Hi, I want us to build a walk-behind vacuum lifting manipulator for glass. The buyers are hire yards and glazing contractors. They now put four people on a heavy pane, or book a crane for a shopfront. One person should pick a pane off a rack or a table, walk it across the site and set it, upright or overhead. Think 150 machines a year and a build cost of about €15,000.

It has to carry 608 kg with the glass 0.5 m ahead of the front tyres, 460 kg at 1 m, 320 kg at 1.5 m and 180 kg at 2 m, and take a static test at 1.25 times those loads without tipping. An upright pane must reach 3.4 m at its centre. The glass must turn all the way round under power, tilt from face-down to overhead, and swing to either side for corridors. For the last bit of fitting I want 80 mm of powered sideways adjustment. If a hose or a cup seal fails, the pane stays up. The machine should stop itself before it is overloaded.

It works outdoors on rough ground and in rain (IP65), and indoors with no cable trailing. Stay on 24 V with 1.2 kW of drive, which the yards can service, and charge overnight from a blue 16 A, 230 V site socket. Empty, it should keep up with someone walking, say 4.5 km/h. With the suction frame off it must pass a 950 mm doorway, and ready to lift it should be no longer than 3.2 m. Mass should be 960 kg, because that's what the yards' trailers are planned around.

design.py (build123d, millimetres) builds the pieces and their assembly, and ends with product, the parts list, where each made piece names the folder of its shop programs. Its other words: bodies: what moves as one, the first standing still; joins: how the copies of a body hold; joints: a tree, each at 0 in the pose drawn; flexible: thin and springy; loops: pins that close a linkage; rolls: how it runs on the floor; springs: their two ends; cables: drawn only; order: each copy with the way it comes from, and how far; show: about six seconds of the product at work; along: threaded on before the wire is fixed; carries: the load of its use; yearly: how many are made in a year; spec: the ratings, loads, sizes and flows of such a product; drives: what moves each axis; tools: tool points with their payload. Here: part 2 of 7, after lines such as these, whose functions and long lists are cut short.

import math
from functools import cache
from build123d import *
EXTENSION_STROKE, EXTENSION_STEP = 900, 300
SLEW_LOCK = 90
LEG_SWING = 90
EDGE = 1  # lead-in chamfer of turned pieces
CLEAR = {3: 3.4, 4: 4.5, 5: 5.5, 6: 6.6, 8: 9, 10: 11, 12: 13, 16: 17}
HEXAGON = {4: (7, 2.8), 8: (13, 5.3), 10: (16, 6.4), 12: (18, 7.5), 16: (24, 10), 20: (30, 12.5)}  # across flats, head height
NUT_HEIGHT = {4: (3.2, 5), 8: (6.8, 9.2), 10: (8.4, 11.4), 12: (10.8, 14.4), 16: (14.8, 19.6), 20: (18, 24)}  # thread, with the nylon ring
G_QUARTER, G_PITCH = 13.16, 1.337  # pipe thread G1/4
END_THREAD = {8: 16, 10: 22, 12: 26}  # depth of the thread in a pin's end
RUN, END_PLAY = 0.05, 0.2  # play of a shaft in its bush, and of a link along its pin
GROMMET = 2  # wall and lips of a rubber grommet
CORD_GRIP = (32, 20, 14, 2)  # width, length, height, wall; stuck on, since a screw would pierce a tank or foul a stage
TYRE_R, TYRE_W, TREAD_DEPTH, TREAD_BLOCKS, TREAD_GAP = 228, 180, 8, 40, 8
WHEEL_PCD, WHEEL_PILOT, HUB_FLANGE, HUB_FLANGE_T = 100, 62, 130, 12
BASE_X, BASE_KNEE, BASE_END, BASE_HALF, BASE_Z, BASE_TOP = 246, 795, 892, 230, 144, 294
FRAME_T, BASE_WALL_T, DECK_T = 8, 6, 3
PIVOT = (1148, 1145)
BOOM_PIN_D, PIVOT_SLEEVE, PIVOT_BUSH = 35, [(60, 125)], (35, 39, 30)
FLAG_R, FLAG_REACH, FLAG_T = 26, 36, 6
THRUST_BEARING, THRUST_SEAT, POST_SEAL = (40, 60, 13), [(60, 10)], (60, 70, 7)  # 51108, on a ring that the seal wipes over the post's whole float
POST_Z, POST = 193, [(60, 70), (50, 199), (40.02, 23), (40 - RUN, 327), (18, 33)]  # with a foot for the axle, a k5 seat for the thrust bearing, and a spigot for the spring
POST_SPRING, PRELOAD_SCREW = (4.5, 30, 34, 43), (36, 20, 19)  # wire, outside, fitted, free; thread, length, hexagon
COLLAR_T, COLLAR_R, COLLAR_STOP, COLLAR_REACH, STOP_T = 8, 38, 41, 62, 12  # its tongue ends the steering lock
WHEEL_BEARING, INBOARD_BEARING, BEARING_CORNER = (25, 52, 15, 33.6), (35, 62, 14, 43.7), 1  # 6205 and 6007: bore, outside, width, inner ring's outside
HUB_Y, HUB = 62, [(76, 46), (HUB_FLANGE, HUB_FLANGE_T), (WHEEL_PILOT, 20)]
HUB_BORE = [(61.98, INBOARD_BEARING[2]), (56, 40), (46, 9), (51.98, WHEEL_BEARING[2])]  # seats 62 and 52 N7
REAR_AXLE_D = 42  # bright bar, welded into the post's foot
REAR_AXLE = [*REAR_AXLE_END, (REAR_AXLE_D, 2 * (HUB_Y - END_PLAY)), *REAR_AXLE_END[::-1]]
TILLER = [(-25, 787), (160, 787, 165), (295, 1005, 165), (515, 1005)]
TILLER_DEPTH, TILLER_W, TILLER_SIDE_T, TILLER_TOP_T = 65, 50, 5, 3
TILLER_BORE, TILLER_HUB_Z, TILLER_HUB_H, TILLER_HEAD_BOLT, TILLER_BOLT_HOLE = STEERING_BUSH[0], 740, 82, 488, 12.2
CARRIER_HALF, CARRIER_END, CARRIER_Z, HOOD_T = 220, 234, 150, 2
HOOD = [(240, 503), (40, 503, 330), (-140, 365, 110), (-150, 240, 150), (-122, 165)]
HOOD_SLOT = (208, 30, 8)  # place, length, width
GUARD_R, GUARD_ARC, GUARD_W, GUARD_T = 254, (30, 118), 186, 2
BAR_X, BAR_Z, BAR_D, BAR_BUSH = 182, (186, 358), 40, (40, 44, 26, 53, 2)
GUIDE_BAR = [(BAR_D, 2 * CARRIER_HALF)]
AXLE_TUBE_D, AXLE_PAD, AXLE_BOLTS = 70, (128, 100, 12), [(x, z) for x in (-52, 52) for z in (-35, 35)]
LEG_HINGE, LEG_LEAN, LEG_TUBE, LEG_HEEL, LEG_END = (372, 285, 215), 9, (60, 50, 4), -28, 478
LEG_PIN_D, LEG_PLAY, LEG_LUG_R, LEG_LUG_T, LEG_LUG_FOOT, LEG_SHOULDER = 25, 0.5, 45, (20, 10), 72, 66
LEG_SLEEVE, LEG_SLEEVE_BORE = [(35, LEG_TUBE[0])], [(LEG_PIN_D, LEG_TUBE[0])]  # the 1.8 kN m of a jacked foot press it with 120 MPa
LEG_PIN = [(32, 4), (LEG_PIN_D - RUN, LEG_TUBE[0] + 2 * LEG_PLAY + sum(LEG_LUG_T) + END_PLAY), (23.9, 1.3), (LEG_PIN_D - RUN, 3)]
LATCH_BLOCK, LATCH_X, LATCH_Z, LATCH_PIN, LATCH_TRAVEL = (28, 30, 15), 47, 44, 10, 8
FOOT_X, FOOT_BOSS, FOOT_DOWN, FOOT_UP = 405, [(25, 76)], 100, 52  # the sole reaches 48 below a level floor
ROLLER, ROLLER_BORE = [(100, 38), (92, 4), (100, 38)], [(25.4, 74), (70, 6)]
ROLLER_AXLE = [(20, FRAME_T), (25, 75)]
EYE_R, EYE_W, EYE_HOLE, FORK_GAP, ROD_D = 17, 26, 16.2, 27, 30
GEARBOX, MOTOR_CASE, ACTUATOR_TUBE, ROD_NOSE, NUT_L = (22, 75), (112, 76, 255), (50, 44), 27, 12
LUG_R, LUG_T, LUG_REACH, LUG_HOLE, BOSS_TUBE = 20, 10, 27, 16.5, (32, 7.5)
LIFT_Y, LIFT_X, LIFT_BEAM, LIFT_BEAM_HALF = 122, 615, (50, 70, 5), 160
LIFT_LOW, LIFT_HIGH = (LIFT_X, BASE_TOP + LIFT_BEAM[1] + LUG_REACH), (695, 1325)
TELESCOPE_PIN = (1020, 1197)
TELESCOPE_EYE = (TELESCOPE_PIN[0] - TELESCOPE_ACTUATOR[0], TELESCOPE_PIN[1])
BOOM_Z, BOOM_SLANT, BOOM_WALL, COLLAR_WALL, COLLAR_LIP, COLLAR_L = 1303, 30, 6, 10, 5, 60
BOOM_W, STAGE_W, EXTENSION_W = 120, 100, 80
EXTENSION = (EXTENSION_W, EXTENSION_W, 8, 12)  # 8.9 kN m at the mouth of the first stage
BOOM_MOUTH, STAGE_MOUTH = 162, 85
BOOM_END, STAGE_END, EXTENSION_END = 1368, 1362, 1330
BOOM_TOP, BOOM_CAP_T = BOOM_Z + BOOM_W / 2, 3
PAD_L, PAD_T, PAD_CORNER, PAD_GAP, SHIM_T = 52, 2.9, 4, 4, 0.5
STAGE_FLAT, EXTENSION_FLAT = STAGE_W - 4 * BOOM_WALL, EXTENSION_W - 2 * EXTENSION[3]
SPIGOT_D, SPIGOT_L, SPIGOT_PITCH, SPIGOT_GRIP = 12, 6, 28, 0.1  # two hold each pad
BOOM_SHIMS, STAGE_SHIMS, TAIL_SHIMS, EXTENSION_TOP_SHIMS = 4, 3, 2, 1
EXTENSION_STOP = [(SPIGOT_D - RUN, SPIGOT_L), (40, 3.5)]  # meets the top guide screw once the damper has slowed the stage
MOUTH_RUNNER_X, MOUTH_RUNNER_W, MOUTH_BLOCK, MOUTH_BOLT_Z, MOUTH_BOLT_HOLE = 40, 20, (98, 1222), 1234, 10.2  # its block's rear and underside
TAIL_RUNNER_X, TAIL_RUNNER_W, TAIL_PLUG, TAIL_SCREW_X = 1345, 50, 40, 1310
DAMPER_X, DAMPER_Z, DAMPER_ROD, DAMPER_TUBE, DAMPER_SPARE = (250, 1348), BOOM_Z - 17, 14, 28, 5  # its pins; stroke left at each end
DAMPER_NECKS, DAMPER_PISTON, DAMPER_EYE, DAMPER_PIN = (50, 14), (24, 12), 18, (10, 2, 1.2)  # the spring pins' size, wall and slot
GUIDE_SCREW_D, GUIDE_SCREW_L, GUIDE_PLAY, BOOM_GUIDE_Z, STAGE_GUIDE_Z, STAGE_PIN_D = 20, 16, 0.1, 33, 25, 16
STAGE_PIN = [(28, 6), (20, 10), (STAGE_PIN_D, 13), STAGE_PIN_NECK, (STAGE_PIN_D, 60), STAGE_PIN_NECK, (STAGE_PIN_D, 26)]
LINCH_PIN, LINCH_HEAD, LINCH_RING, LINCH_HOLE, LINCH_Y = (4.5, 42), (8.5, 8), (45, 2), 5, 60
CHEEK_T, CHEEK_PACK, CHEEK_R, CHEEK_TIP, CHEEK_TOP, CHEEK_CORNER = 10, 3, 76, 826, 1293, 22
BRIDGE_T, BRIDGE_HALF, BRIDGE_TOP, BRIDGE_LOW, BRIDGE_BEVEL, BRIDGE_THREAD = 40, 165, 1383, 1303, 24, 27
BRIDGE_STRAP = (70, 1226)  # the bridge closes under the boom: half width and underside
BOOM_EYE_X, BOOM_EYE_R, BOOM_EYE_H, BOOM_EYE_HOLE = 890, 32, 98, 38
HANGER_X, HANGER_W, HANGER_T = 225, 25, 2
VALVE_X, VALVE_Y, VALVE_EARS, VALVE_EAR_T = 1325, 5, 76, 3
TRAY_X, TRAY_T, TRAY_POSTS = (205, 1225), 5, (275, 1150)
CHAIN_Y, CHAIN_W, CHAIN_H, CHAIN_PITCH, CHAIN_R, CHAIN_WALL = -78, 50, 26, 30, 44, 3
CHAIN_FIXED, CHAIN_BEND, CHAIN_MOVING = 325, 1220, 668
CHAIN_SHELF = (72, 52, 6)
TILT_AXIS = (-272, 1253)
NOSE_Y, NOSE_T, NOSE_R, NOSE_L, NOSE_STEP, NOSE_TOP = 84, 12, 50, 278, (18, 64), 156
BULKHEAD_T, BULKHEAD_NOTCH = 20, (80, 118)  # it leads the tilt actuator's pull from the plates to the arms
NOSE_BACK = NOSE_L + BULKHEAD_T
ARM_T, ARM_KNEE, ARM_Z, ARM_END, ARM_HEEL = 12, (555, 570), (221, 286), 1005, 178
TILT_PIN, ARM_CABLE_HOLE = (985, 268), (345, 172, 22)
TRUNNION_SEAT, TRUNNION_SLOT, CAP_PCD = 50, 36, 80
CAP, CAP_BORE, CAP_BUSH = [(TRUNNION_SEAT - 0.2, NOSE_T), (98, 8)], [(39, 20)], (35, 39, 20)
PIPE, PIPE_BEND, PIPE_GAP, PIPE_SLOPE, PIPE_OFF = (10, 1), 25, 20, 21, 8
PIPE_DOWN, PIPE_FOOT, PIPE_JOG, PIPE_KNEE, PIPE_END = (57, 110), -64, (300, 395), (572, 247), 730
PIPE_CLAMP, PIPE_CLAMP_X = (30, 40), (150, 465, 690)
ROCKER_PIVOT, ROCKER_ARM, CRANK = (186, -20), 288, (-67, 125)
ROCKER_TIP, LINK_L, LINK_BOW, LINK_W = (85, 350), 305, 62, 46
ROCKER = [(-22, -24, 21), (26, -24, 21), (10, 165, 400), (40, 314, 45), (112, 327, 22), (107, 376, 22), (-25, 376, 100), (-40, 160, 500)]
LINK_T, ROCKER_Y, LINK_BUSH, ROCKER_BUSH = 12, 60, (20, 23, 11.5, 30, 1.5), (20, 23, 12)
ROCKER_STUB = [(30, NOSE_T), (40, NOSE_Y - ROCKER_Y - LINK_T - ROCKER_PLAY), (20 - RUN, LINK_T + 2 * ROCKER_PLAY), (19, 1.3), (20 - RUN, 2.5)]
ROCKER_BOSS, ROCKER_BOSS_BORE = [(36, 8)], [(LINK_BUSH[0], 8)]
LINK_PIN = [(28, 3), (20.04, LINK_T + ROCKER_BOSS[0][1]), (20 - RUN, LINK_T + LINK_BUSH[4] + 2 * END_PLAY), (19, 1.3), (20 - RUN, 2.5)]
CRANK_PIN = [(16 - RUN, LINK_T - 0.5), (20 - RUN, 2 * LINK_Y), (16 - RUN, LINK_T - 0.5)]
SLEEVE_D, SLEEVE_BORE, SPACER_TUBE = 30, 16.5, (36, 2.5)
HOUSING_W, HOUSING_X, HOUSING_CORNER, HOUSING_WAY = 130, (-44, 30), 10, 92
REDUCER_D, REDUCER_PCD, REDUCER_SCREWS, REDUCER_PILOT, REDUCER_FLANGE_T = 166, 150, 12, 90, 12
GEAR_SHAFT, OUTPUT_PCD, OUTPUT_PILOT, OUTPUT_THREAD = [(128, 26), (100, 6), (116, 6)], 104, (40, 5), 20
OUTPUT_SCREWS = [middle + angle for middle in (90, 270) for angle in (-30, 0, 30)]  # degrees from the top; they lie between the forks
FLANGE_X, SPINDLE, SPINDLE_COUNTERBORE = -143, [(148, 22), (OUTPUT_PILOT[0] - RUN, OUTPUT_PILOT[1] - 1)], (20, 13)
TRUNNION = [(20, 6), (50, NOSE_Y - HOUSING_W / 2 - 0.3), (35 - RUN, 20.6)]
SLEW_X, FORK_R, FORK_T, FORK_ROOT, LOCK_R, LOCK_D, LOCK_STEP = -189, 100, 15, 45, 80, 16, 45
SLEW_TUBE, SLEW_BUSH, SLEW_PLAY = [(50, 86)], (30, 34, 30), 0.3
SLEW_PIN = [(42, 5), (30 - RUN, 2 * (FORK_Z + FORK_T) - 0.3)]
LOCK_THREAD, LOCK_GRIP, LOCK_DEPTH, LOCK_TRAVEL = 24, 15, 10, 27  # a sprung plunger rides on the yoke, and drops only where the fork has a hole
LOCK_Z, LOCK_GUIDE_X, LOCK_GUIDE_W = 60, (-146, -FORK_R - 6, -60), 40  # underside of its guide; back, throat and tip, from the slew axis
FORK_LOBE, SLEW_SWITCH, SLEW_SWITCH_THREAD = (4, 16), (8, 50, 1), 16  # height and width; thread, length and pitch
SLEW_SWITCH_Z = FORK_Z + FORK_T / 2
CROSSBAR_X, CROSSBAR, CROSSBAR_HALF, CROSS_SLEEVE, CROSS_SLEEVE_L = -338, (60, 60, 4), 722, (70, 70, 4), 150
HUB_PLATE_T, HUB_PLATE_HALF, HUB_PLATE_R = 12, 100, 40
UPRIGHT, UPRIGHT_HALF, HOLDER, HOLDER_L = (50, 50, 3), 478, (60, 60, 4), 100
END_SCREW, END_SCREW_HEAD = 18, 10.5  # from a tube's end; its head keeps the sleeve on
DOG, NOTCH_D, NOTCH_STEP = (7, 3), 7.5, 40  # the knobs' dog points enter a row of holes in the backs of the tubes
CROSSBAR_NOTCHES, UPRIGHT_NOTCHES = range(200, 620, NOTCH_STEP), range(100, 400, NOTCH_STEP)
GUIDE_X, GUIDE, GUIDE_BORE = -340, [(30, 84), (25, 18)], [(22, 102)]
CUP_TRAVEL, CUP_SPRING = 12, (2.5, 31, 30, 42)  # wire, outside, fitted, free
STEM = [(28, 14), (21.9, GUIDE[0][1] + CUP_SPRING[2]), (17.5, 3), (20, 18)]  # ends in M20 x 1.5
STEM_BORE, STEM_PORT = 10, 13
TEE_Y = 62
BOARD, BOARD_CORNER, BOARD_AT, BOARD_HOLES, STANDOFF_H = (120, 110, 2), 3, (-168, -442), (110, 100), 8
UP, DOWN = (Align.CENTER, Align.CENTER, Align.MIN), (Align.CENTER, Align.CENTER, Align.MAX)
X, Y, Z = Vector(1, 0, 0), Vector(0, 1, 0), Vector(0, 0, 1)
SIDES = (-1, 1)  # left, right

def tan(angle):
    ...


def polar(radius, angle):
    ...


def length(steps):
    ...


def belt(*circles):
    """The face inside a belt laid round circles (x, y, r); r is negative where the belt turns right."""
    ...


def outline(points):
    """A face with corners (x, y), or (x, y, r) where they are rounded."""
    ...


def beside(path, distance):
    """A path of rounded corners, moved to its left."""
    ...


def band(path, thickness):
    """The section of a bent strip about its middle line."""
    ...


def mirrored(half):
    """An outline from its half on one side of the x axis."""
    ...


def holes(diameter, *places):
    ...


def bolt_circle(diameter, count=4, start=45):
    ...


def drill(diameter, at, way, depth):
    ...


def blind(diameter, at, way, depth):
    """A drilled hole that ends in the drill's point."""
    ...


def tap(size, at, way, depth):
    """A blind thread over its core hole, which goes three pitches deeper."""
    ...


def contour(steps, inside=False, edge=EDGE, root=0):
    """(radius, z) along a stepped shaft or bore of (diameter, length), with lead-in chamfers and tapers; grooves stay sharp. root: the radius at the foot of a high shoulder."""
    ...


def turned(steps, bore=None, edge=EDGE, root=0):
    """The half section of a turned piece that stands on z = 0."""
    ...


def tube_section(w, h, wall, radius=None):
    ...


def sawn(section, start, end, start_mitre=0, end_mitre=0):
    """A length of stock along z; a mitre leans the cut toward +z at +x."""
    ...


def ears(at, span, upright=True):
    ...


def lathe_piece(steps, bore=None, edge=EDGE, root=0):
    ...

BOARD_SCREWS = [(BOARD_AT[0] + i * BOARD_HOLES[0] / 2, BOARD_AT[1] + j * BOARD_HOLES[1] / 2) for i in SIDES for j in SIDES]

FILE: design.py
# ======================================================================== steering
@cache
def make_steering_post():
    with BuildPart() as post:
        revolve(turned(POST), Axis.Z)
        for diameter, z in ((REAR_AXLE_D, TYRE_R), (TILLER_BOLT_HOLE, TILLER[0][1])):
            drill(diameter, (0, -POST[0][0], z - POST_Z), Y, 2 * POST[0][0])
    return post.part


@cache
def make_post_collar():
    with BuildPart() as collar:
        with BuildSketch():
            add(belt((0, 0, COLLAR_R), (20, 3 - COLLAR_STOP, 3), (COLLAR_REACH - 3, 3 - COLLAR_STOP, 3), (COLLAR_REACH - 3, COLLAR_STOP - 3, 3), (20, COLLAR_STOP - 3, 3)))
            holes(THRUST_BEARING[0] + 0.2, (0, 0))
        extrude(amount=COLLAR_T / 2, both=True)
    return collar.part


THRUST_SEAT_BORE = [(THRUST_BEARING[0], length(THRUST_SEAT))]


@cache
def make_thrust_seat():
    return lathe_piece(THRUST_SEAT, THRUST_SEAT_BORE)


def coil(wire, outside, fitted, _):
    return ring(outside - 2 * wire, outside, fitted)


@cache
def make_post_spring():
    """Pushes the post off the overload switch once the rear wheels carry less than their own weight and its 490 N."""
    return coil(*POST_SPRING)


@cache
def make_rear_axle():
    return lathe_piece(REAR_AXLE, root=BEARING_CORNER)


@cache
def make_rear_hub():
    with BuildPart() as hub:
        revolve(turned(HUB, HUB_BORE), Axis.Z)
        for x, y in bolt_circle(WHEEL_PCD):
            drill(12, (x, y, HUB[0][1]), Z, HUB_FLANGE_T)
    return hub.part


@cache
def make_tiller_hub():
    with BuildPart() as hub:
        Box(TILLER_W, TILLER_W, TILLER_HUB_H, align=UP)
        drill(TILLER_BORE, (0, 0, 0), Z, TILLER_HUB_H)
        Cone((TILLER_BORE + EDGE) / 2, TILLER_BORE / 2, EDGE / 2, align=UP, mode=Mode.SUBTRACT)
        drill(TILLER_BOLT_HOLE, (0, -TILLER_W / 2, TILLER[0][1] - TILLER_HUB_Z), Y, TILLER_W)
    return hub.part


@cache
def make_tiller_side():
    with BuildPart() as side:
        with BuildSketch():
            add(band(TILLER, TILLER_DEPTH))
            holes(CLEAR[12], (0, TILLER[0][1]), (TILLER_HEAD_BOLT, TILLER[-1][1]))
        extrude(amount=TILLER_SIDE_T / 2, both=True)
    return side.part


@cache
def make_tiller_top():
    path = beside([(TILLER_W / 2 + 1, TILLER[0][1]), *TILLER[1:]], (TILLER_DEPTH - TILLER_TOP_T) / 2 - 1)
    with BuildPart() as top:
        extrude(band(path, TILLER_TOP_T), TILLER_W / 2, both=True)
    return top.part


# ======================================================================== front axle carrier
@cache
def make_carrier_side():
    rim = beside(HOOD, HOOD_T / 2)
    with BuildPart() as side:
        with BuildSketch():
            add(outline([(CARRIER_END, CARRIER_Z, 5), (CARRIER_END, rim[0][1]), *rim[1:], (rim[-1][0] + 20, CARRIER_Z)]))
            with Locations((0, CARRIER_Z)):  # the axle drops out of this slot
                SlotCenterToCenter(2 * (TYRE_R - CARRIER_Z), AXLE_TUBE_D + 0.5, rotation=90, mode=Mode.SUBTRACT)
            holes(BAR_D + 0.3, *[(BAR_X, z) for z in BAR_Z])
            holes(CLEAR[10], *[(x, TYRE_R + z) for x, z in AXLE_BOLTS])
        extrude(amount=FRAME_T / 2, both=True)
    return side.part


@cache
def make_hood():
    with BuildPart() as hood:
        extrude(band(HOOD, HOOD_T), CARRIER_HALF, both=True)
        with BuildSketch(Plane.XZ.offset(-HOOD[0][1])), Locations((HOOD_SLOT[0], 0)):
            SlotOverall(*HOOD_SLOT[1:])
        extrude(amount=HOOD_T, both=True, mode=Mode.SUBTRACT)
    return hood.part


@cache
def make_mudguard():
    start, end = GUARD_ARC
    apex = polar(GUARD_R / math.cos(math.radians(end - start) / 2), (start + end) / 2)
    tips = [[p + q for p, q in zip(polar(GUARD_R, angle), polar(12, angle + s * 90))] for angle, s in zip(GUARD_ARC, SIDES)]
    with BuildPart() as guard:
        extrude(band([tips[0], (*apex, GUARD_R), tips[1]], GUARD_T), GUARD_W / 2, both=True)
    return guard.part


@cache
def make_guide_bar():
    with BuildPart() as bar:
        revolve(turned(GUIDE_BAR), Axis.Z)
        tap(12, (0, 0, 0), Z, END_THREAD[12])
        tap(12, (0, 0, 2 * CARRIER_HALF), -Z, END_THREAD[12])
    return bar.part


# ======================================================================== support legs
def to_base_wall(z):
    """From a leg's hinge to the base, at a height along the leaning hinge."""
    return (LEG_HINGE[1] - BASE_HALF) / math.cos(math.radians(LEG_LEAN)) + z * tan(LEG_LEAN)


LUG_Z = LEG_TUBE[0] / 2 + LEG_PLAY


@cache
def make_upper_leg_lug():
    wall, stop = to_base_wall(LUG_Z), LATCH_BLOCK[0] / 2
    with BuildPart() as lug:
        with BuildSketch() as shape:
            Circle(LEG_LUG_R)
            add(outline([(LEG_SHOULDER, wall), (-LEG_LUG_FOOT, wall), (-38, -LEG_SHOULDER, 10), (-stop, -LEG_SHOULDER), (-stop, stop), (LEG_SHOULDER, stop)]))
            fillet(shape.vertices().filter_by(lambda v: abs(math.hypot(v.X, v.Y) - LEG_LUG_R) < 0.01 and stop in (round(-v.X), round(v.Y))), 1)
            with PolarLocations(LEG_LUG_R, 2, -LEG_SWING, 2 * LEG_SWING):  # notches for the latch
                Rectangle(2 * LATCH_TRAVEL, LATCH_PIN + 0.6, mode=Mode.SUBTRACT)
            holes(LEG_PIN_D, (0, 0))
        extrude(amount=LEG_LUG_T[0] / 2, both=True)
    return lug.part


@cache
def make_lower_leg_lug():
    wall = to_base_wall(-LUG_Z - LEG_LUG_T[1])
    with BuildPart() as lug:
        with BuildSketch():
            add(belt((LEG_LUG_FOOT, wall, 0), (-LEG_LUG_FOOT, wall, 0), (0, 0, LEG_LUG_R - 5)))
            holes(LEG_PIN_D, (0, 0))
        extrude(amount=LEG_LUG_T[1] / 2, both=True)
    return lug.part


@cache
def make_leg_tube():
    upright = Vector(1, 0, -tan(LEG_LEAN)).normalized()  # plumb when the leg is out
    with BuildPart() as tube:
        sawn(tube_section(*LEG_TUBE), LEG_HEEL, LEG_END, 0, -LEG_LEAN)
        drill(LEG_SLEEVE[0][0] + 0.2, (-LEG_TUBE[0] / 2, 0, 0), X, LEG_TUBE[0])
        drill(FOOT_BOSS[0][0], Vector(0, 0, FOOT_X) - upright * 40, upright, 80)
    return tube.part


@cache
def make_leg_sleeve():  # welded all round in its chamfers, and ground flush
    return lathe_piece(LEG_SLEEVE, LEG_SLEEVE_BORE, 2 * EDGE)


@cache
def make_leg_pin():
    return lathe_piece(LEG_PIN)


@cache
def make_leg_end():
    with BuildPart() as end:
        with BuildSketch():
            RectangleRounded(*LEG_TUBE[:2], 2 * LEG_TUBE[2])
            holes(ROLLER_AXLE[0][0] + 0.2, (0, 0))
        extrude(amount=FRAME_T / 2, both=True)
    return end.part


@cache
def make_roller_axle():
    with BuildPart() as axle:
        revolve(turned(ROLLER_AXLE), Axis.Z)
        tap(10, (0, 0, length(ROLLER_AXLE)), -Z, END_THREAD[10])
    return axle.part


@cache
def make_roller():
    return lathe_piece(ROLLER, ROLLER_BORE, 2 * EDGE)


@cache
def make_foot_boss():
    with BuildPart() as boss:
        revolve(turned(FOOT_BOSS), Axis.Z)
        blind(CLEAR[16], (0, 0, 0), Z, length(FOOT_BOSS) / 2)
        drill(16, (0, 0, 0), Z, length(FOOT_BOSS))
    return boss.part


@cache
def make_latch_block():
    half, low = LATCH_BLOCK[0] / 2, LEG_TUBE[0] / 2
    with BuildPart() as block:
        with BuildSketch():
            add(outline([(-half, low), (half, low), (half, low + LATCH_BLOCK[1], 6), (-half, low + LATCH_BLOCK[1], 6)]))
            holes(16, (0, LATCH_Z))
        extrude(amount=LATCH_BLOCK[2] / 2, both=True)
    return block.part


# ======================================================================== boom: tubes lie along z, with their tops toward +x
def on_collar(mouth, up, across):
    """A point in the middle of a slanted collar."""
    return Vector(up, across, mouth + COLLAR_L / 2 + up * tan(BOOM_SLANT))


def guide_screws(mouth, inner, spread):
    """Tip and outward direction of the five brass screws that guide the tube inside."""
    gap = inner / 2 + GUIDE_PLAY
    return [(on_collar(mouth, up, s * gap), Y * s) for s in SIDES for up in (spread, -spread)] + [(on_collar(mouth, gap, 0), X)]


def mouth_pad(mouth, width, shims):
    """Seat, facing direction and shims of the pad that the tube inside rests on."""
    return on_collar(mouth, COLLAR_WALL - COLLAR_LIP - width / 2, 0), X, shims


def tail_pads(end, width, top_shims):
    """Two on top, and one on each side."""
    last = end - PAD_GAP - PAD_L / 2
    return [(Vector(width / 2, 0, z), X, top_shims) for z in (last - PAD_L - PAD_GAP, last)] + [(Vector(0, s * width / 2, last - PAD_L), Y * s, TAIL_SHIMS) for s in SIDES]


def spigot_holes(pads, wall):
    for seat, way, _ in pads:
        for s in SIDES:
            drill(SPIGOT_D, seat + Z.cross(way) * s * SPIGOT_PITCH / 2, -way, wall)


BOOM_GUIDES, STAGE_GUIDES = guide_screws(BOOM_MOUTH, STAGE_W, BOOM_GUIDE_Z), guide_screws(STAGE_MOUTH, EXTENSION_W, STAGE_GUIDE_Z)
BOOM_PAD, STAGE_PAD = mouth_pad(BOOM_MOUTH, BOOM_W, BOOM_SHIMS), mouth_pad(STAGE_MOUTH, STAGE_W, STAGE_SHIMS)
STAGE_TAIL_PADS, EXTENSION_TAIL_PADS = tail_pads(STAGE_END, STAGE_W, TAIL_SHIMS), tail_pads(EXTENSION_END, EXTENSION_W, EXTENSION_TOP_SHIMS)
EXTENSION_STOP_X = STAGE_GUIDES[-1][0].Z + (GUIDE_SCREW_D + EXTENSION_STOP[1][0]) / 2 + EXTENSION_STROKE
STAGE_PIN_X = STAGE_MOUTH + COLLAR_L / 2
VALVE_SCREWS = ears((VALVE_X, VALVE_Y), VALVE_EARS)


def collar_section(width):
    """Thick-walled, and a lip wider than the tube that it is welded to."""
    return width + 2 * COLLAR_LIP, width + 2 * COLLAR_LIP, COLLAR_WALL, COLLAR_WALL + COLLAR_LIP


def collar(mouth, width, guides, pad):
    sawn(tube_section(*collar_section(width)), mouth, mouth + COLLAR_L, BOOM_SLANT, BOOM_SLANT)
    for tip, way in guides:
        drill(GUIDE_SCREW_D, tip, way, GUIDE_SCREW_L)
    spigot_holes([pad], COLLAR_WALL)


@cache
def make_boom_collar():
    with BuildPart() as mouth:
        collar(BOOM_MOUTH, BOOM_W, BOOM_GUIDES, BOOM_PAD)
    return mouth.part


@cache
def make_stage_collar():
    with BuildPart() as mouth:
        collar(STAGE_MOUTH, STAGE_W, STAGE_GUIDES, STAGE_PAD)
        drill(STAGE_PIN_D + 0.2, (0, -STAGE_W, STAGE_PIN_X), Y, 2 * STAGE_W)
    return mouth.part


@cache
def make_boom_tube():
    with BuildPart() as tube:
        sawn(tube_section(BOOM_W, BOOM_W, BOOM_WALL), BOOM_MOUTH + COLLAR_L, BOOM_END, BOOM_SLANT)
        for x, y in VALVE_SCREWS:
            drill(5, (BOOM_W / 2, -y, x), -X, BOOM_WALL)
    return tube.part


@cache
def make_stage_tube():
    with BuildPart() as tube:
        sawn(tube_section(STAGE_W, STAGE_W, BOOM_WALL), STAGE_MOUTH + COLLAR_L, STAGE_END, BOOM_SLANT)
        spigot_holes(STAGE_TAIL_PADS, BOOM_WALL)
        drill(DAMPER_PIN[0], (DAMPER_Z - BOOM_Z, -STAGE_W / 2, DAMPER_X[1]), Y, STAGE_W)
    return tube.part


@cache
def make_extension_tube():
    with BuildPart() as tube:
        sawn(tube_section(*EXTENSION), TILT_AXIS[0] + NOSE_BACK, EXTENSION_END)
        spigot_holes(EXTENSION_TAIL_PADS, EXTENSION[2])
        drill(SPIGOT_D, (EXTENSION_W / 2, 0, EXTENSION_STOP_X), -X, EXTENSION[2])
        drill(CLEAR[6], (0, -EXTENSION_W / 2, TAIL_SCREW_X), Y, EXTENSION_W)
        drill(DAMPER_PIN[0], (DAMPER_Z - BOOM_Z, -EXTENSION_W / 2, DAMPER_X[0]), Y, EXTENSION_W)
        for out in range(0, EXTENSION_STROKE + 1, EXTENSION_STEP):
            drill(STAGE_PIN_D + 0.5, (0, -EXTENSION_W / 2, STAGE_PIN_X + out), Y, EXTENSION_W)
    return tube.part


SPIGOTS = ears((0, 0), SPIGOT_PITCH)


def wear_pad(wide):
    """Its back lies at z = 0, and the tube slides along x."""
    with BuildPart() as pad:
        with BuildSketch():
            RectangleRounded(PAD_L, wide, PAD_CORNER)
        extrude(amount=PAD_T)
        chamfer(pad.faces().sort_by(Axis.Z)[-1].edges(), EDGE)
        with Locations(*SPIGOTS):
            Cylinder((SPIGOT_D + SPIGOT_GRIP) / 2, SPIGOT_L, align=DOWN)
        chamfer(pad.edges().group_by(Axis.Z)[0], EDGE / 2)
    return pad.part


def shim(wide):
    with BuildPart() as leaf:
        with BuildSketch():
            RectangleRounded(PAD_L, wide, PAD_CORNER)
            holes(SPIGOT_D + 0.5, *SPIGOTS)
        extrude(amount=SHIM_T / 2, both=True)
    return leaf.part


@cache
def make_wide_pad():
    return wear_pad(STAGE_FLAT)


@cache
def make_narrow_pad():
    return wear_pad(EXTENSION_FLAT)


@cache
def make_wide_shim():
    return shim(STAGE_FLAT)


@cache
def make_narrow_shim():
    return shim(EXTENSION_FLAT)


@cache
def make_extension_stop():
    return lathe_piece(EXTENSION_STOP, edge=EDGE / 2)


STAGE_PIN_END = STAGE_W / 2 + COLLAR_LIP + length(STAGE_PIN[:2])  # from the boom's middle to the top of its head


@cache
def make_stage_pin():
    with BuildPart() as pin:
        revolve(turned(STAGE_PIN), Axis.Z)
        drill(LINCH_HOLE, (-STAGE_PIN_D, 0, STAGE_PIN_END + LINCH_Y), X, 2 * STAGE_PIN_D)
    return pin.part


@cache
def make_boom_cap():
    with BuildPart() as cap:
        with BuildSketch():
            RectangleRounded(BOOM_W - BOOM_WALL, BOOM_W - BOOM_WALL, 1.5 * BOOM_WALL)
        extrude(amount=BOOM_CAP_T / 2, both=True)
    return cap.part


CHEEK_Y = BOOM_W / 2 + CHEEK_PACK
BOOM_PIN = [(BOOM_PIN_D - RUN, 2 * (CHEEK_Y + CHEEK_T) + FLAG_T + 3)]


@cache
def make_cheek():
    r = CHEEK_CORNER
    with BuildPart() as cheek:
        with BuildSketch():
            add(belt((*PIVOT, CHEEK_R), (PIVOT[0] + CHEEK_R - r, CHEEK_TOP - r, r), (CHEEK_TIP + r, CHEEK_TOP - r, r)))
            holes(BOOM_PIN_D + 0.2, PIVOT)
            holes(LUG_HOLE, TELESCOPE_PIN)
            holes(8, (PIVOT[0], PIVOT[1] + FLAG_REACH))
        extrude(amount=CHEEK_T / 2, both=True)
    return cheek.part


@cache
def make_cheek_packer():
    low, start, end = BOOM_Z - BOOM_W / 2 + 2 * BOOM_WALL, CHEEK_TIP + CHEEK_CORNER, PIVOT[0] + CHEEK_R
    with BuildPart() as packer:
        extrude(outline([(start, low, 3), (end, low, 3), (end, CHEEK_TOP, CHEEK_CORNER), (start, CHEEK_TOP, 3)]), CHEEK_PACK / 2, both=True)
    return packer.part


def spacer(section, reach):
    """A tube from a side plate to an actuator's eye."""
    with BuildPart() as tube:
        with BuildSketch():
            Circle(section[0] / 2)
            holes(section[0] - 2 * section[1], (0, 0))
        extrude(amount=reach - FORK_GAP / 2)
    return tube.part


@cache
def make_cheek_boss():
    return spacer(BOSS_TUBE, CHEEK_Y)


@cache
def make_boom_pin():
    return lathe_piece(BOOM_PIN)


@cache
def make_pin_flag():
    with BuildPart() as flag:
        with BuildSketch():
            add(belt((0, 0, FLAG_R), (0, FLAG_REACH, FLAG_R / 2)))
            holes(BOOM_PIN_D + 0.1, (0, 0))
            holes(CLEAR[8], (0, FLAG_REACH))
        extrude(amount=FLAG_T / 2, both=True)
    return flag.part

@cache
def make_lift_bridge():
    outer, inner, roof = LIFT_Y + FORK_GAP / 2 + 0.5, LIFT_Y - FORK_GAP / 2 - 0.5, LIFT_HIGH[1] + EYE_R + 8
    half = [(*BRIDGE_STRAP, 10), (LIFT_Y - ACTUATOR_TUBE[1] / 2 - 3, BRIDGE_LOW, 3), (inner, BRIDGE_LOW, 3), (inner, roof, 5), (outer, roof, 5), (outer, BRIDGE_LOW, 3),
            (BRIDGE_HALF, BRIDGE_LOW, 3), (BRIDGE_HALF, BRIDGE_TOP - BRIDGE_BEVEL, 5), (BRIDGE_HALF - BRIDGE_BEVEL, BRIDGE_TOP, 5)]
    with BuildPart() as bridge:
        with BuildSketch():
            add(outline([*half, *[(-y, z, *r) for y, z, *r in half[::-1]]]))
            with Locations((0, BOOM_TOP)):
                RectangleRounded(BOOM_W + 1, BOOM_W + 1, 2 * BOOM_WALL - 2, align=(Align.CENTER, Align.MAX), mode=Mode.SUBTRACT)
        extrude(amount=BRIDGE_T / 2, both=True)
        for s in SIDES:
            drill(EYE_HOLE, (s * BRIDGE_HALF, LIFT_HIGH[1], 0), -X * s, BRIDGE_HALF - outer)
            tap(16, (s * inner, LIFT_HIGH[1], 0), -X * s, BRIDGE_THREAD)
    return bridge.part


@cache
def make_boom_eye():
    with BuildPart() as eye:
        with BuildSketch():
            add(belt((-BOOM_EYE_R, 0, 0), (BOOM_EYE_R, 0, 0), (0, BOOM_EYE_H - BOOM_EYE_R, BOOM_EYE_R)))
            with Locations((0, BOOM_EYE_H - BOOM_EYE_R - 10)):
                SlotCenterToCenter(20, BOOM_EYE_HOLE, rotation=90, mode=Mode.SUBTRACT)
        extrude(amount=LUG_T / 2, both=True)
    return eye.part


FIXED_CHAIN_SCREWS = ears((CHAIN_FIXED + 14, CHAIN_Y), 20)
MOVING_CHAIN_SCREWS = ears((CHAIN_MOVING + 14, CHAIN_Y), 20)


@cache
def make_chain_tray():
    with BuildPart() as tray:
        with BuildSketch():
            with Locations((sum(TRAY_X) / 2, CHAIN_Y)):
                RectangleRounded(TRAY_X[1] - TRAY_X[0], CHAIN_W, 5)
            holes(5, *FIXED_CHAIN_SCREWS)
        extrude(amount=TRAY_T / 2, both=True)
    return tray.part


@cache
def make_tray_post():
    outer = CHAIN_Y - CHAIN_W / 2 + 4
    with BuildPart() as post:
        extrude(outline([(outer, BOOM_TOP + 8, 3), (-BOOM_W / 2, BOOM_TOP), (-28, BOOM_TOP), (-28, BRIDGE_TOP, 8), (outer, BRIDGE_TOP)]), FRAME_T / 2, both=True)
    return post.part


HANGER_TOP = BOOM_Z - BOOM_W / 2
HANGER_SCREW_Z = HANGER_TOP - 11


@cache
def make_hanger_block():
    half, low = ACTUATOR_TUBE[1] / 2 + 0.5, TELESCOPE_PIN[1] + ACTUATOR_TUBE[0] / 2 + 0.5
    with BuildPart() as block:
        extrude(outline([(-half, low), (half, low), (half, HANGER_TOP), (-half, HANGER_TOP)]), HANGER_W / 2, both=True)
        drill(6, (-half, HANGER_SCREW_Z, 0), X, 2 * half)
    return block.part


@cache
def make_hanger_strap():
    half, low = ACTUATOR_TUBE[1] / 2 + 0.5 + HANGER_T / 2, TELESCOPE_PIN[1] - ACTUATOR_TUBE[0] / 2 - 0.2 - HANGER_T / 2
    with BuildPart() as strap:
        extrude(band([(-half, HANGER_TOP - 3), (-half, low, 3), (half, low, 3), (half, HANGER_TOP - 3)], HANGER_T), HANGER_W / 2, both=True)
        drill(CLEAR[6], (-2 * half, HANGER_SCREW_Z, 0), X, 4 * half)
    return strap.part


STAGE_UNDERSIDE = BOOM_Z - STAGE_W / 2 - COLLAR_LIP


@cache
def make_stage_lug():
    """Takes the telescope rod's pin, and the bolt of the roller block between the lugs."""
    reach, lean = STAGE_UNDERSIDE - TELESCOPE_EYE[1], TELESCOPE_EYE[0] - on_collar(STAGE_MOUTH, STAGE_UNDERSIDE - BOOM_Z, 0).Z
    with BuildPart() as eye:
        with BuildSketch():
            add(belt((lean - LUG_R, -reach, 0), (lean + COLLAR_L / 2 - 2, -reach, 0), (0, 0, LUG_R)))
            holes(LUG_HOLE, (0, 0))
            holes(MOUTH_BOLT_HOLE, (0, TELESCOPE_EYE[1] - MOUTH_BOLT_Z))
        extrude(amount=LUG_T / 2, both=True)
    return eye.part


# ======================================================================== nose and tilt linkage, about the tilt axis
def pipe_height(x):
    """The line between the two vacuum pipes."""
    return PIPE_KNEE[1] - max(PIPE_KNEE[0] - x, 0) * tan(PIPE_SLOPE)


CLAMP_AT = [(x, pipe_height(x)) for x in PIPE_CLAMP_X]
ARM_Y = EXTENSION_W / 2


@cache
def make_nose_plate():
    with BuildPart() as plate:
        with BuildSketch():
            Circle(NOSE_R)
            add(outline([(0, -NOSE_R), (NOSE_L, -NOSE_R), (NOSE_L, NOSE_TOP), (*NOSE_STEP, 3), (NOSE_STEP[0], 0), (0, 0)]))
            holes(TRUNNION_SEAT, (0, 0))
            Rectangle(2 * NOSE_R, TRUNNION_SLOT, align=(Align.MAX, Align.CENTER), mode=Mode.SUBTRACT)  # the trunnions come in here
            holes(ROCKER_STUB[0][0] + 0.2, ROCKER_PIVOT)
            holes(6, CLAMP_AT[0], *bolt_circle(CAP_PCD))
        extrude(amount=NOSE_T / 2, both=True)
    return plate.part


@cache
def make_bulkhead():
    outer, (notch, sill) = NOSE_Y + NOSE_T, BULKHEAD_NOTCH
    half = [(outer, -NOSE_R), (outer, NOSE_TOP), (notch, NOSE_TOP), (notch, sill, 6)]
    with BuildPart() as plate:
        extrude(outline([*half, *[(-y, z, *r) for y, z, *r in half[::-1]]]), BULKHEAD_T / 2, both=True)
    return plate.part


@cache
def make_nose_arm():
    seat = lambda z: (STAGE_MOUTH - TILT_AXIS[0] + (z + TILT_AXIS[1] - BOOM_Z) * tan(BOOM_SLANT), z)  # lies against the first stage's collar
    with BuildPart() as arm:
        with BuildSketch():
            add(outline([(NOSE_BACK, -35), (*seat(-35), 5), (*seat(162), 20), (ARM_KNEE[1], ARM_Z[0], 60), (ARM_END, ARM_Z[0], 12), (ARM_END, ARM_Z[1] + 4, 12),
                         (ARM_KNEE[0], ARM_Z[1], 60), (NOSE_BACK, ARM_HEEL, 30)]))
            holes(EYE_HOLE, TILT_PIN)
            holes(ARM_CABLE_HOLE[2], ARM_CABLE_HOLE[:2])
            holes(6, *CLAMP_AT[1:])
        extrude(amount=ARM_T / 2, both=True)
    return arm.part


@cache
def make_arm_spacer():
    return spacer(SPACER_TUBE, ARM_Y)


@cache
def make_arm_sleeve():
    return lathe_piece([(SLEEVE_D, 2 * ARM_Y)], [(SLEEVE_BORE, 2 * ARM_Y)], EDGE / 2)


CHAIN_SHELF_AT = (CHAIN_MOVING + 12, -ARM_Y - ARM_T - CHAIN_SHELF[1] / 2)


@cache
def make_chain_shelf():
    with BuildPart() as shelf:
        with BuildSketch():
            with Locations(CHAIN_SHELF_AT):
                RectangleRounded(*CHAIN_SHELF[:2], 2)
            holes(5, *MOVING_CHAIN_SCREWS)
        extrude(amount=CHAIN_SHELF[2] / 2, both=True)
    return shelf.part


@cache
def make_rocker_stub():
    return lathe_piece(ROCKER_STUB)


@cache
def make_trunnion_cap():
    with BuildPart() as cap:
        revolve(turned(CAP, CAP_BORE), Axis.Z)
        for x, y in bolt_circle(CAP_PCD):
            drill(CLEAR[6], (x, y, CAP[0][1]), Z, CAP[1][1])
    return cap.part


@cache
def make_rocker():
    with BuildPart() as rocker:
        with BuildSketch():
            add(outline(ROCKER))
            holes(ROCKER_BUSH[1], (0, 0))
            holes(LINK_BUSH[0], (0, ROCKER_ARM))
            holes(EYE_HOLE, ROCKER_TIP)
        extrude(amount=LINK_T / 2, both=True)
    return rocker.part


@cache
def make_rocker_boss():
    return lathe_piece(ROCKER_BOSS, ROCKER_BOSS_BORE, EDGE / 2)


@cache
def make_rocker_spacer():
    return spacer(SPACER_TUBE, ROCKER_Y)


@cache
def make_eye_sleeve():
    return lathe_piece([(SLEEVE_D, 2 * ROCKER_Y)], [(SLEEVE_BORE, 2 * ROCKER_Y)], EDGE / 2)


@cache
def make_tilt_link():
    """From plate that is bought quenched and tempered; its bow bears 270 MPa."""
    with BuildPart() as link:
        with BuildSketch():
            with BuildLine(mode=Mode.PRIVATE):
                bow = SagittaArc((0, 0), (LINK_L, 0), LINK_BOW)
            SlotArc(bow, LINK_W)
            holes(16, (0, 0))
            holes(12, bow @ 0.1)
            holes(LINK_BUSH[1], (LINK_L, 0))
        extrude(amount=LINK_T / 2, both=True)
    return link.part


@cache
def make_link_pin():
    return lathe_piece(LINK_PIN, edge=EDGE / 2)


@cache
def make_crank_pin():
    with BuildPart() as pin:
        revolve(turned(CRANK_PIN, edge=EDGE / 2), Axis.Z)
        tap(8, (0, 0, 0), Z, END_THREAD[8])
        tap(8, (0, 0, length(CRANK_PIN)), -Z, END_THREAD[8])
    return pin.part


def pipe_path(k):
    """Corners of the front (0) or rear (1) vacuum pipe, from its coupling to the chain."""
    side = PIPE_GAP * (0.5 - k)
    line = beside([(0, pipe_height(0)), PIPE_KNEE, (PIPE_END, PIPE_KNEE[1])], side)
    slope = lambda x: line[1][1] - (line[1][0] - x) * tan(PIPE_SLOPE)
    wide, narrow = -NOSE_Y - NOSE_T - PIPE_OFF, -ARM_Y - ARM_T - PIPE_OFF
    return [(PIPE_DOWN[k], wide, PIPE_FOOT), (PIPE_DOWN[k], wide, slope(PIPE_DOWN[k])), (PIPE_JOG[0], wide, slope(PIPE_JOG[0])), (PIPE_JOG[1], narrow, slope(PIPE_JOG[1])),
            (line[1][0], narrow, line[1][1]), (PIPE_END, narrow, line[2][1])]


def pipe(k):
    with BuildPart() as bent:
        with BuildLine():
            FilletPolyline(*pipe_path(k), radius=PIPE_BEND)
        with BuildSketch(Plane(origin=pipe_path(k)[0])):
            Circle(PIPE[0] / 2)
            holes(PIPE[0] - 2 * PIPE[1], (0, 0))
        sweep()
    return bent.part


@cache
def make_front_pipe():
    return pipe(0)


@cache
def make_rear_pipe():
    return pipe(1)


# ======================================================================== rotator
HOUSING_L = HOUSING_X[1] - HOUSING_X[0]
HOUSING_BORE = [(HOUSING_WAY, HOUSING_L)]


@cache
def make_rotator_housing():
    """Stands on its front face; +x is its top."""
    with BuildPart() as housing:
        with BuildSketch():
            RectangleRounded(HOUSING_W, HOUSING_W, HOUSING_CORNER)
        extrude(amount=HOUSING_L)
        revolve(Plane.XZ * outline([(0, 0), *contour(HOUSING_BORE, True, EDGE / 2), (0, HOUSING_L)]), Axis.Z, mode=Mode.SUBTRACT)
        for s in SIDES:
            blind(TRUNNION[0][0] + 0.1, (0, s * HOUSING_W / 2, -HOUSING_X[0]), -Y * s, TRUNNION[0][1] + 1)
    return housing.part


REDUCER_HOLES = bolt_circle(REDUCER_PCD, REDUCER_SCREWS, 180 / REDUCER_SCREWS)
OUTPUT_HOLES = [polar(OUTPUT_PCD / 2, angle) for angle in OUTPUT_SCREWS]


@cache
def make_reducer_flange():
    with BuildPart() as flange:
        with BuildSketch():
            Circle(REDUCER_D / 2)
            holes(REDUCER_PILOT, (0, 0))
            holes(8, *REDUCER_HOLES)
        extrude(amount=REDUCER_FLANGE_T / 2, both=True)
    return flange.part


@cache
def make_trunnion():
    with BuildPart() as trunnion:
        revolve(turned(TRUNNION), Axis.Z)
        tap(8, (0, 0, length(TRUNNION)), -Z, END_THREAD[8])
    return trunnion.part


@cache
def make_crank_lug():
    top = HOUSING_W / 2
    with BuildPart() as lug:
        with BuildSketch():
            add(belt((HOUSING_X[0] + 2, top, 0), (HOUSING_X[1] - 2, top, 0), (HOUSING_X[1] - 12, top + 16, 10), (*CRANK, LINK_W / 2 + 1), (HOUSING_X[0] - 6, top + 14, -8)))
            holes(LINK_BUSH[1], CRANK)
        extrude(amount=LINK_T / 2, both=True)
    return lug.part


@cache
def make_spindle():
    with BuildPart() as spindle:
        revolve(turned(SPINDLE), Axis.Z)
        for x, y in OUTPUT_HOLES:
            drill(CLEAR[12], (x, y, 0), Z, SPINDLE[0][1])
            drill(SPINDLE_COUNTERBORE[0], (x, y, 0), Z, SPINDLE_COUNTERBORE[1])
    return spindle.part


@cache
def make_slew_fork():
    root = FLANGE_X - SLEW_X
    with BuildPart() as fork:
        with BuildSketch():
            Circle(FORK_R)
            add(outline(mirrored([(root, FORK_ROOT), (16, FORK_R - 8), (16, 2 * FORK_R), (-2 * FORK_R, 2 * FORK_R)])), mode=Mode.INTERSECT)
            with Locations((-FORK_R, 0)):
                RectangleRounded(2 * FORK_LOBE[0], FORK_LOBE[1], 2)
            holes(SLEW_BUSH[0] + 0.2, (0, 0))
            holes(LOCK_D + 0.3, *[polar(LOCK_R, 180 + a) for a in range(-SLEW_LOCK, SLEW_LOCK + 1, LOCK_STEP)])
        extrude(amount=FORK_T / 2, both=True)
    return fork.part


@cache
def make_slew_pin():
    with BuildPart() as pin:
        revolve(turned(SLEW_PIN), Axis.Z)
        tap(10, (0, 0, length(SLEW_PIN)), -Z, END_THREAD[10])
    return pin.part


# ======================================================================== yoke
SLEW_BORE = [(SLEW_BUSH[1], length(SLEW_TUBE))]


@cache
def make_slew_tube():
    return lathe_piece(SLEW_TUBE, SLEW_BORE)


@cache
def make_hub_plate():
    """Its straight flanks meet the spindle's flange at the ends of the slew."""
    bar, flank = CROSSBAR_X - SLEW_X, FLANGE_X - SLEW_X
    with BuildPart() as plate:
        with BuildSketch():
            add(outline(mirrored([(HUB_PLATE_R, HUB_PLATE_R - 4, HUB_PLATE_R - 5), (-30, flank, 20), (bar + 55, flank, 20), (bar + 22, HUB_PLATE_HALF, 3), (bar - 18, HUB_PLATE_HALF, 3)])))
            holes(SLEW_TUBE[0][0] + 0.2, (0, 0))
            holes(LOCK_D + 0.3, (-LOCK_R, 0))
            holes(5, *[(bar, s * TEE_Y) for s in SIDES])
        extrude(amount=HUB_PLATE_T / 2, both=True)
    return plate.part


@cache
def make_lock_guide():
    (heel, throat, tip), foot, top = LOCK_GUIDE_X, CROSSBAR[1] / 2 + HUB_PLATE_T, LOCK_Z + LOCK_GRIP
    with BuildPart() as guide:
        extrude(outline([(heel, foot), (throat, foot), (throat, LOCK_Z, 3), (tip, LOCK_Z, 3), (tip, top, 3), (heel, top, 15)]), LOCK_GUIDE_W / 2, both=True)
        drill(LOCK_THREAD, (-LOCK_R, top, 0), -Y, LOCK_GRIP)
        drill(SLEW_SWITCH[0], (heel, SLEW_SWITCH_Z, 0), X, throat - heel)
        blind(CLEAR[8], (heel, SLEW_SWITCH_Z, 0), X, throat - heel - SLEW_SWITCH_THREAD)
    return guide.part


def yoke_tube(section, half, notches):
    """Along z, with a thread for a stop screw in its front at each end, and holes for the knobs in its back."""
    with BuildPart() as tube:
        sawn(tube_section(*section), -half, half)
        for s in SIDES:
            drill(6, (-section[0] / 2, 0, s * (half - END_SCREW)), X, section[2])
            for z in notches:
                drill(NOTCH_D, (section[0] / 2, 0, s * z), -X, section[2])
    return tube.part


@cache
def make_crossbar():
    return yoke_tube(CROSSBAR, CROSSBAR_HALF, CROSSBAR_NOTCHES)


@cache
def make_upright():
    return yoke_tube(UPRIGHT, UPRIGHT_HALF, UPRIGHT_NOTCHES)


def sleeve(section, long):
    """Along z, with a hole for the clamping knob in its back."""
    with BuildPart() as tube:
        sawn(tube_section(*section), -long / 2, long / 2)
        drill(CLEAR[10], (section[0] / 2, 0, 0), -X, section[2])
    return tube.part


@cache
def make_cross_sleeve():
    return sleeve(CROSS_SLEEVE, CROSS_SLEEVE_L)


@cache
def make_holder_sleeve():
    return sleeve(HOLDER, HOLDER_L)


@cache
def make_stem_guide():
    return lathe_piece(GUIDE, GUIDE_BORE, EDGE / 2)


@cache
def make_cup_stem():
    with BuildPart() as stem:
        revolve(turned(STEM), Axis.Z)
        drill(STEM_BORE, (0, 0, 0), Z, length(STEM))
        blind(round(G_QUARTER - G_PITCH, 1), (0, 0, 0), Z, STEM_PORT + 3 * G_PITCH)
        drill(G_QUARTER, (0, 0, 0), Z, STEM_PORT)
    return stem.part


@cache
def make_cup_spring():
    return coil(*CUP_SPRING)


@cache
def make_logic_board():
    with BuildPart() as board:
        with BuildSketch():
            RectangleRounded(*BOARD[:2], BOARD_CORNER)
            holes(3.2, *[(x - BOARD_AT[0], s - BOARD_AT[1]) for x, s in BOARD_SCREWS])
        extrude(amount=BOARD[2])
    return board.part


# ======================================================================== standard parts
@cache
def ring(bore, outside, high):
    with BuildPart() as part:
        with BuildSketch():
            Circle(outside / 2)
            holes(bore, (0, 0))
        extrude(amount=high)
    return part.part


def spun(points):
    """Revolves a half section (radius, z) about z."""
    revolve(Plane.XZ * outline(points), Axis.Z)


def grommet(long, wide, sheet, overlap=GROMMET):
    """Lines a round hole or a slot along y; the sheet's underside lies at z = 0."""
    mouth = lambda grow: Circle(wide / 2 + grow, mode=Mode.PRIVATE) if long == wide else SlotOverall(long + 2 * grow, wide + 2 * grow, rotation=90, mode=Mode.PRIVATE)
    lip, groove, way = mouth(overlap), mouth(0), mouth(0.5 - GROMMET)
    with BuildPart() as part:
        extrude(lip, GROMMET, dir=-Z)
        extrude(groove, sheet, dir=Z)
        extrude(Pos(0, 0, sheet) * lip, GROMMET, dir=Z)
        extrude(Pos(0, 0, -GROMMET) * way, sheet + 2 * GROMMET, dir=Z, mode=Mode.SUBTRACT)
    return part.part


@cache
def make_cord_grip():
    """Its foot lies at z = 0, and the cables run along y."""
    wide, long, high, wall = CORD_GRIP
    with BuildPart() as grip:
        with BuildSketch(Plane.XZ), Locations((0, high / 2)):
            RectangleRounded(wide, high, wall)
            RectangleRounded(wide - 2 * wall, high - 2 * wall, wall, mode=Mode.SUBTRACT)
        extrude(amount=long / 2, both=True)
    return grip.part


def shank(size, long):
    spun([(0, 0), (size / 2, 0), (size / 2, 0.6 - long), (size / 2 - 0.6, -long), (0, -long)])


def hexagon(flats, low, high, mode=Mode.ADD):
    extrude(Pos(0, 0, low) * outline(bolt_circle(flats / math.cos(math.radians(30)), 6, 0)), high - low, dir=Z, mode=mode)


@cache
def hex_bolt(size, long, flats=None):
    with BuildPart() as bolt:
        hexagon(flats or HEXAGON[size][0], 0, HEXAGON[size][1])
        shank(size, long)
    return bolt.part


@cache
def button_screw(size, long):
    head, high = {3: 5.7, 4: 7.6, 5: 9.5, 6: 10.5, 8: 14, 10: 17.5}[size] / 2, 0.55 * size
    with BuildPart() as screw:
        spun([(0, 0), (head, 0), (head, 0.25 * high), (0.75 * head, 0.75 * high), (0.4 * head, high), (0, high)])
        shank(size, long)
        hexagon(0.6 * size, 0.4 * high, high, Mode.SUBTRACT)
    return screw.part


@cache
def cap_screw(size, long):
    with BuildPart() as screw:
        Cylinder({4: 7, 8: 13, 12: 18}[size] / 2, size, align=UP)
        shank(size, long)
        hexagon(0.8 * size, size / 2, size, Mode.SUBTRACT)
    return screw.part


@cache
def nut(size, locking=True):
    flats, (thread, high) = HEXAGON[size][0], NUT_HEIGHT[size]
    with BuildPart() as part:
        hexagon(flats, 0, thread)
        if locking:
            spun([(0, thread), (0.47 * flats, thread), (0.4 * flats, high), (0, high)])
        drill(size, (0, 0, 0), Z, high)
    return part.part


@cache
def thin_nut(size, high):
    with BuildPart() as part:
        hexagon(HEXAGON[size][0], 0, high)
        drill(size, (0, 0, 0), Z, high)
    return part.part


@cache
def bush(bore, outside, long, flange=0, flange_t=0):
    """A composite bush, running in from z = 0 toward -z; a flange lies above."""
    lip = [(flange / 2, flange_t), (flange / 2, 0)] if flange else []
    with BuildPart() as part:
        spun([(bore / 2, flange_t), *lip, (outside / 2, 0), (outside / 2, flange_t - long + 0.8), (outside / 2 - 0.3, flange_t - long), (bore / 2, flange_t - long)])
    return part.part


@cache
def circlip(groove, thick, wide):
    with BuildPart() as clip:
        with BuildSketch():
            with Locations((0, 0.2 * wide)):
                Circle(groove / 2 + 0.8 * wide)
            with Locations((0, -groove / 2 - 0.3 * wide)):
                Rectangle(12, 2 * wide)
            holes(groove, (0, 0))
            Rectangle(4, groove, align=(Align.CENTER, Align.MAX), mode=Mode.SUBTRACT)
        extrude(amount=thick)
    return clip.part


@cache
def star_knob(across, size, stud, dog=None):
    """DIN 6336; with a threaded bush where it has no stud."""
    high = 0.68 * across
    with BuildPart() as knob:
        with BuildSketch(Plane.XY.offset(high / 2)) as star:
            Circle(across / 2)
            with PolarLocations(0.56 * across, 7):
                Circle(0.15 * across, mode=Mode.SUBTRACT)
            fillet(star.vertices(), 0.06 * across)
        extrude(amount=high / 2 - 0.05 * across)
        spun([(0, 0), (0.2 * across, 0), (0.2 * across, 0.8 * high), (0.36 * across, 0.8 * high), (0.36 * across, 0.92 * high), (0.2 * across, high), (0, high)])
        if stud:
            shank(size, stud)
        else:
            drill(size, (0, 0, 0), Z, 22)
        if dog:
            shank(dog[0], stud + dog[1])
    return knob.part


@cache
def make_guide_screw():
    with BuildPart() as screw:
        revolve(turned([(GUIDE_SCREW_D, GUIDE_SCREW_L)]), Axis.Z)
        hexagon(10, GUIDE_SCREW_L - 6, GUIDE_SCREW_L, Mode.SUBTRACT)
    return screw.part


@cache
def make_preload_screw():
    """The overload switch's plunger reaches through its hexagon."""
    thread, long, key = PRELOAD_SCREW
    with BuildPart() as screw:
        revolve(turned([(thread, long)]), Axis.Z)
        hexagon(key, 0, long, Mode.SUBTRACT)
    return screw.part


@cache
def make_linch_pin():
    """Its head's shoulder lies at z = 0; the ring turns in the hole along x."""
    (size, long), (head, high) = LINCH_PIN, LINCH_HEAD
    with BuildPart() as pin:
        spun([(0, high), (head / 2, high, 2), (head / 2, 0), (size / 2, 0), (size / 2, 0.6 * size - long), (size / 4, -long), (0, -long)])
        drill(LINCH_RING[1] + 0.3, (-head, 0, high / 2), X, 2 * head)
    return pin.part


LINCH_R, LINCH_LEG = (LINCH_RING[0] - LINCH_RING[1]) / 2, (LINCH_HEAD[0] + LINCH_RING[1]) / 2
LINCH_DROP = LINCH_R + math.sqrt(LINCH_R**2 - LINCH_LEG**2)  # from the hinge to the ring's far side
LINCH_LEAN = math.degrees(math.asin((LINCH_PIN[0] + LINCH_RING[1] + 0.1) / 2 / LINCH_DROP))  # shut, it rests on the pin


@cache
def make_linch_ring():
    with BuildPart() as wire:
        with BuildLine(Plane.XZ) as path:
            Line((0.5, 0), (LINCH_LEG, 0))
            ThreePointArc((LINCH_LEG, 0), (0, -LINCH_DROP), (-LINCH_LEG, 0))
            Line((-LINCH_LEG, 0), (-0.5, 0))
            fillet([v for v in path.vertices() if abs(v.X) > 1], 1.5 * LINCH_RING[1])
        with BuildSketch(Plane.YZ.offset(0.5)):
            Circle(LINCH_RING[1] / 2)
        sweep(path=path.wires()[0])
    return wire.part


@cache
def spring_pin(long):
    """ISO 8752, as it sits in its hole."""
    size, wall, slot = DAMPER_PIN
    with BuildPart() as pin:
        spun(mirrored([(size / 2 - wall, long / 2), (size / 2 - wall / 2, long / 2), (size / 2, long / 2 - wall)]))
        Box(size, slot, long, align=(Align.MIN, Align.CENTER, Align.CENTER), mode=Mode.SUBTRACT)
    return pin.part


@cache
def make_grease_nipple():
    with BuildPart() as nipple:
        with BuildSketch():
            RegularPolygon(3.5, 6, major_radius=False, rotation=30)
        extrude(amount=3)
        shank(6, 5.5)
        spun([(0, 3), (3, 3), (2.45, 4.4), (2.45, 5.8), (3.25, 6.8), (3.25, 7.9), (1.6, 10.5), (0, 10.5)])
        drill(2, (0, 0, 10.5), -Z, 0.5)
        with Locations((0, 0, 9.6)):
            Sphere(0.9)  # the ball that closes it
        drill(2.5, (0, 0, -5.5), Z, 8.5)
    return nipple.part


@cache
def make_post_seal():
    """Its lip points down, so that old grease gets out and water stays out."""
    shaft, bore, wide = POST_SEAL[0] / 2, POST_SEAL[1] / 2, POST_SEAL[2]
    with BuildPart() as seal:
        spun([(bore, 0), (bore, wide - 0.7), (bore - 0.4, wide), (shaft + 1.5, wide), (shaft + 1.4, wide - 2), (shaft, 2), (shaft + 1.6, 0.4), (shaft + 2.5, 1), (shaft + 2.5, wide - 2),
              (bore - 1.4, wide - 2), (bore - 1.4, 0)])
    return seal.part


@cache
def tube_plug(width, _, wall):
    with BuildPart() as plug:
        with BuildSketch():
            RectangleRounded(width, width, 2 * wall)
        extrude(amount=5)
        fillet(plug.faces().sort_by(Axis.Z)[-1].edges(), 2)
        extrude(tube_section(width - 2 * wall, width - 2 * wall, 2, wall), -12, dir=Z)
    return plug.part
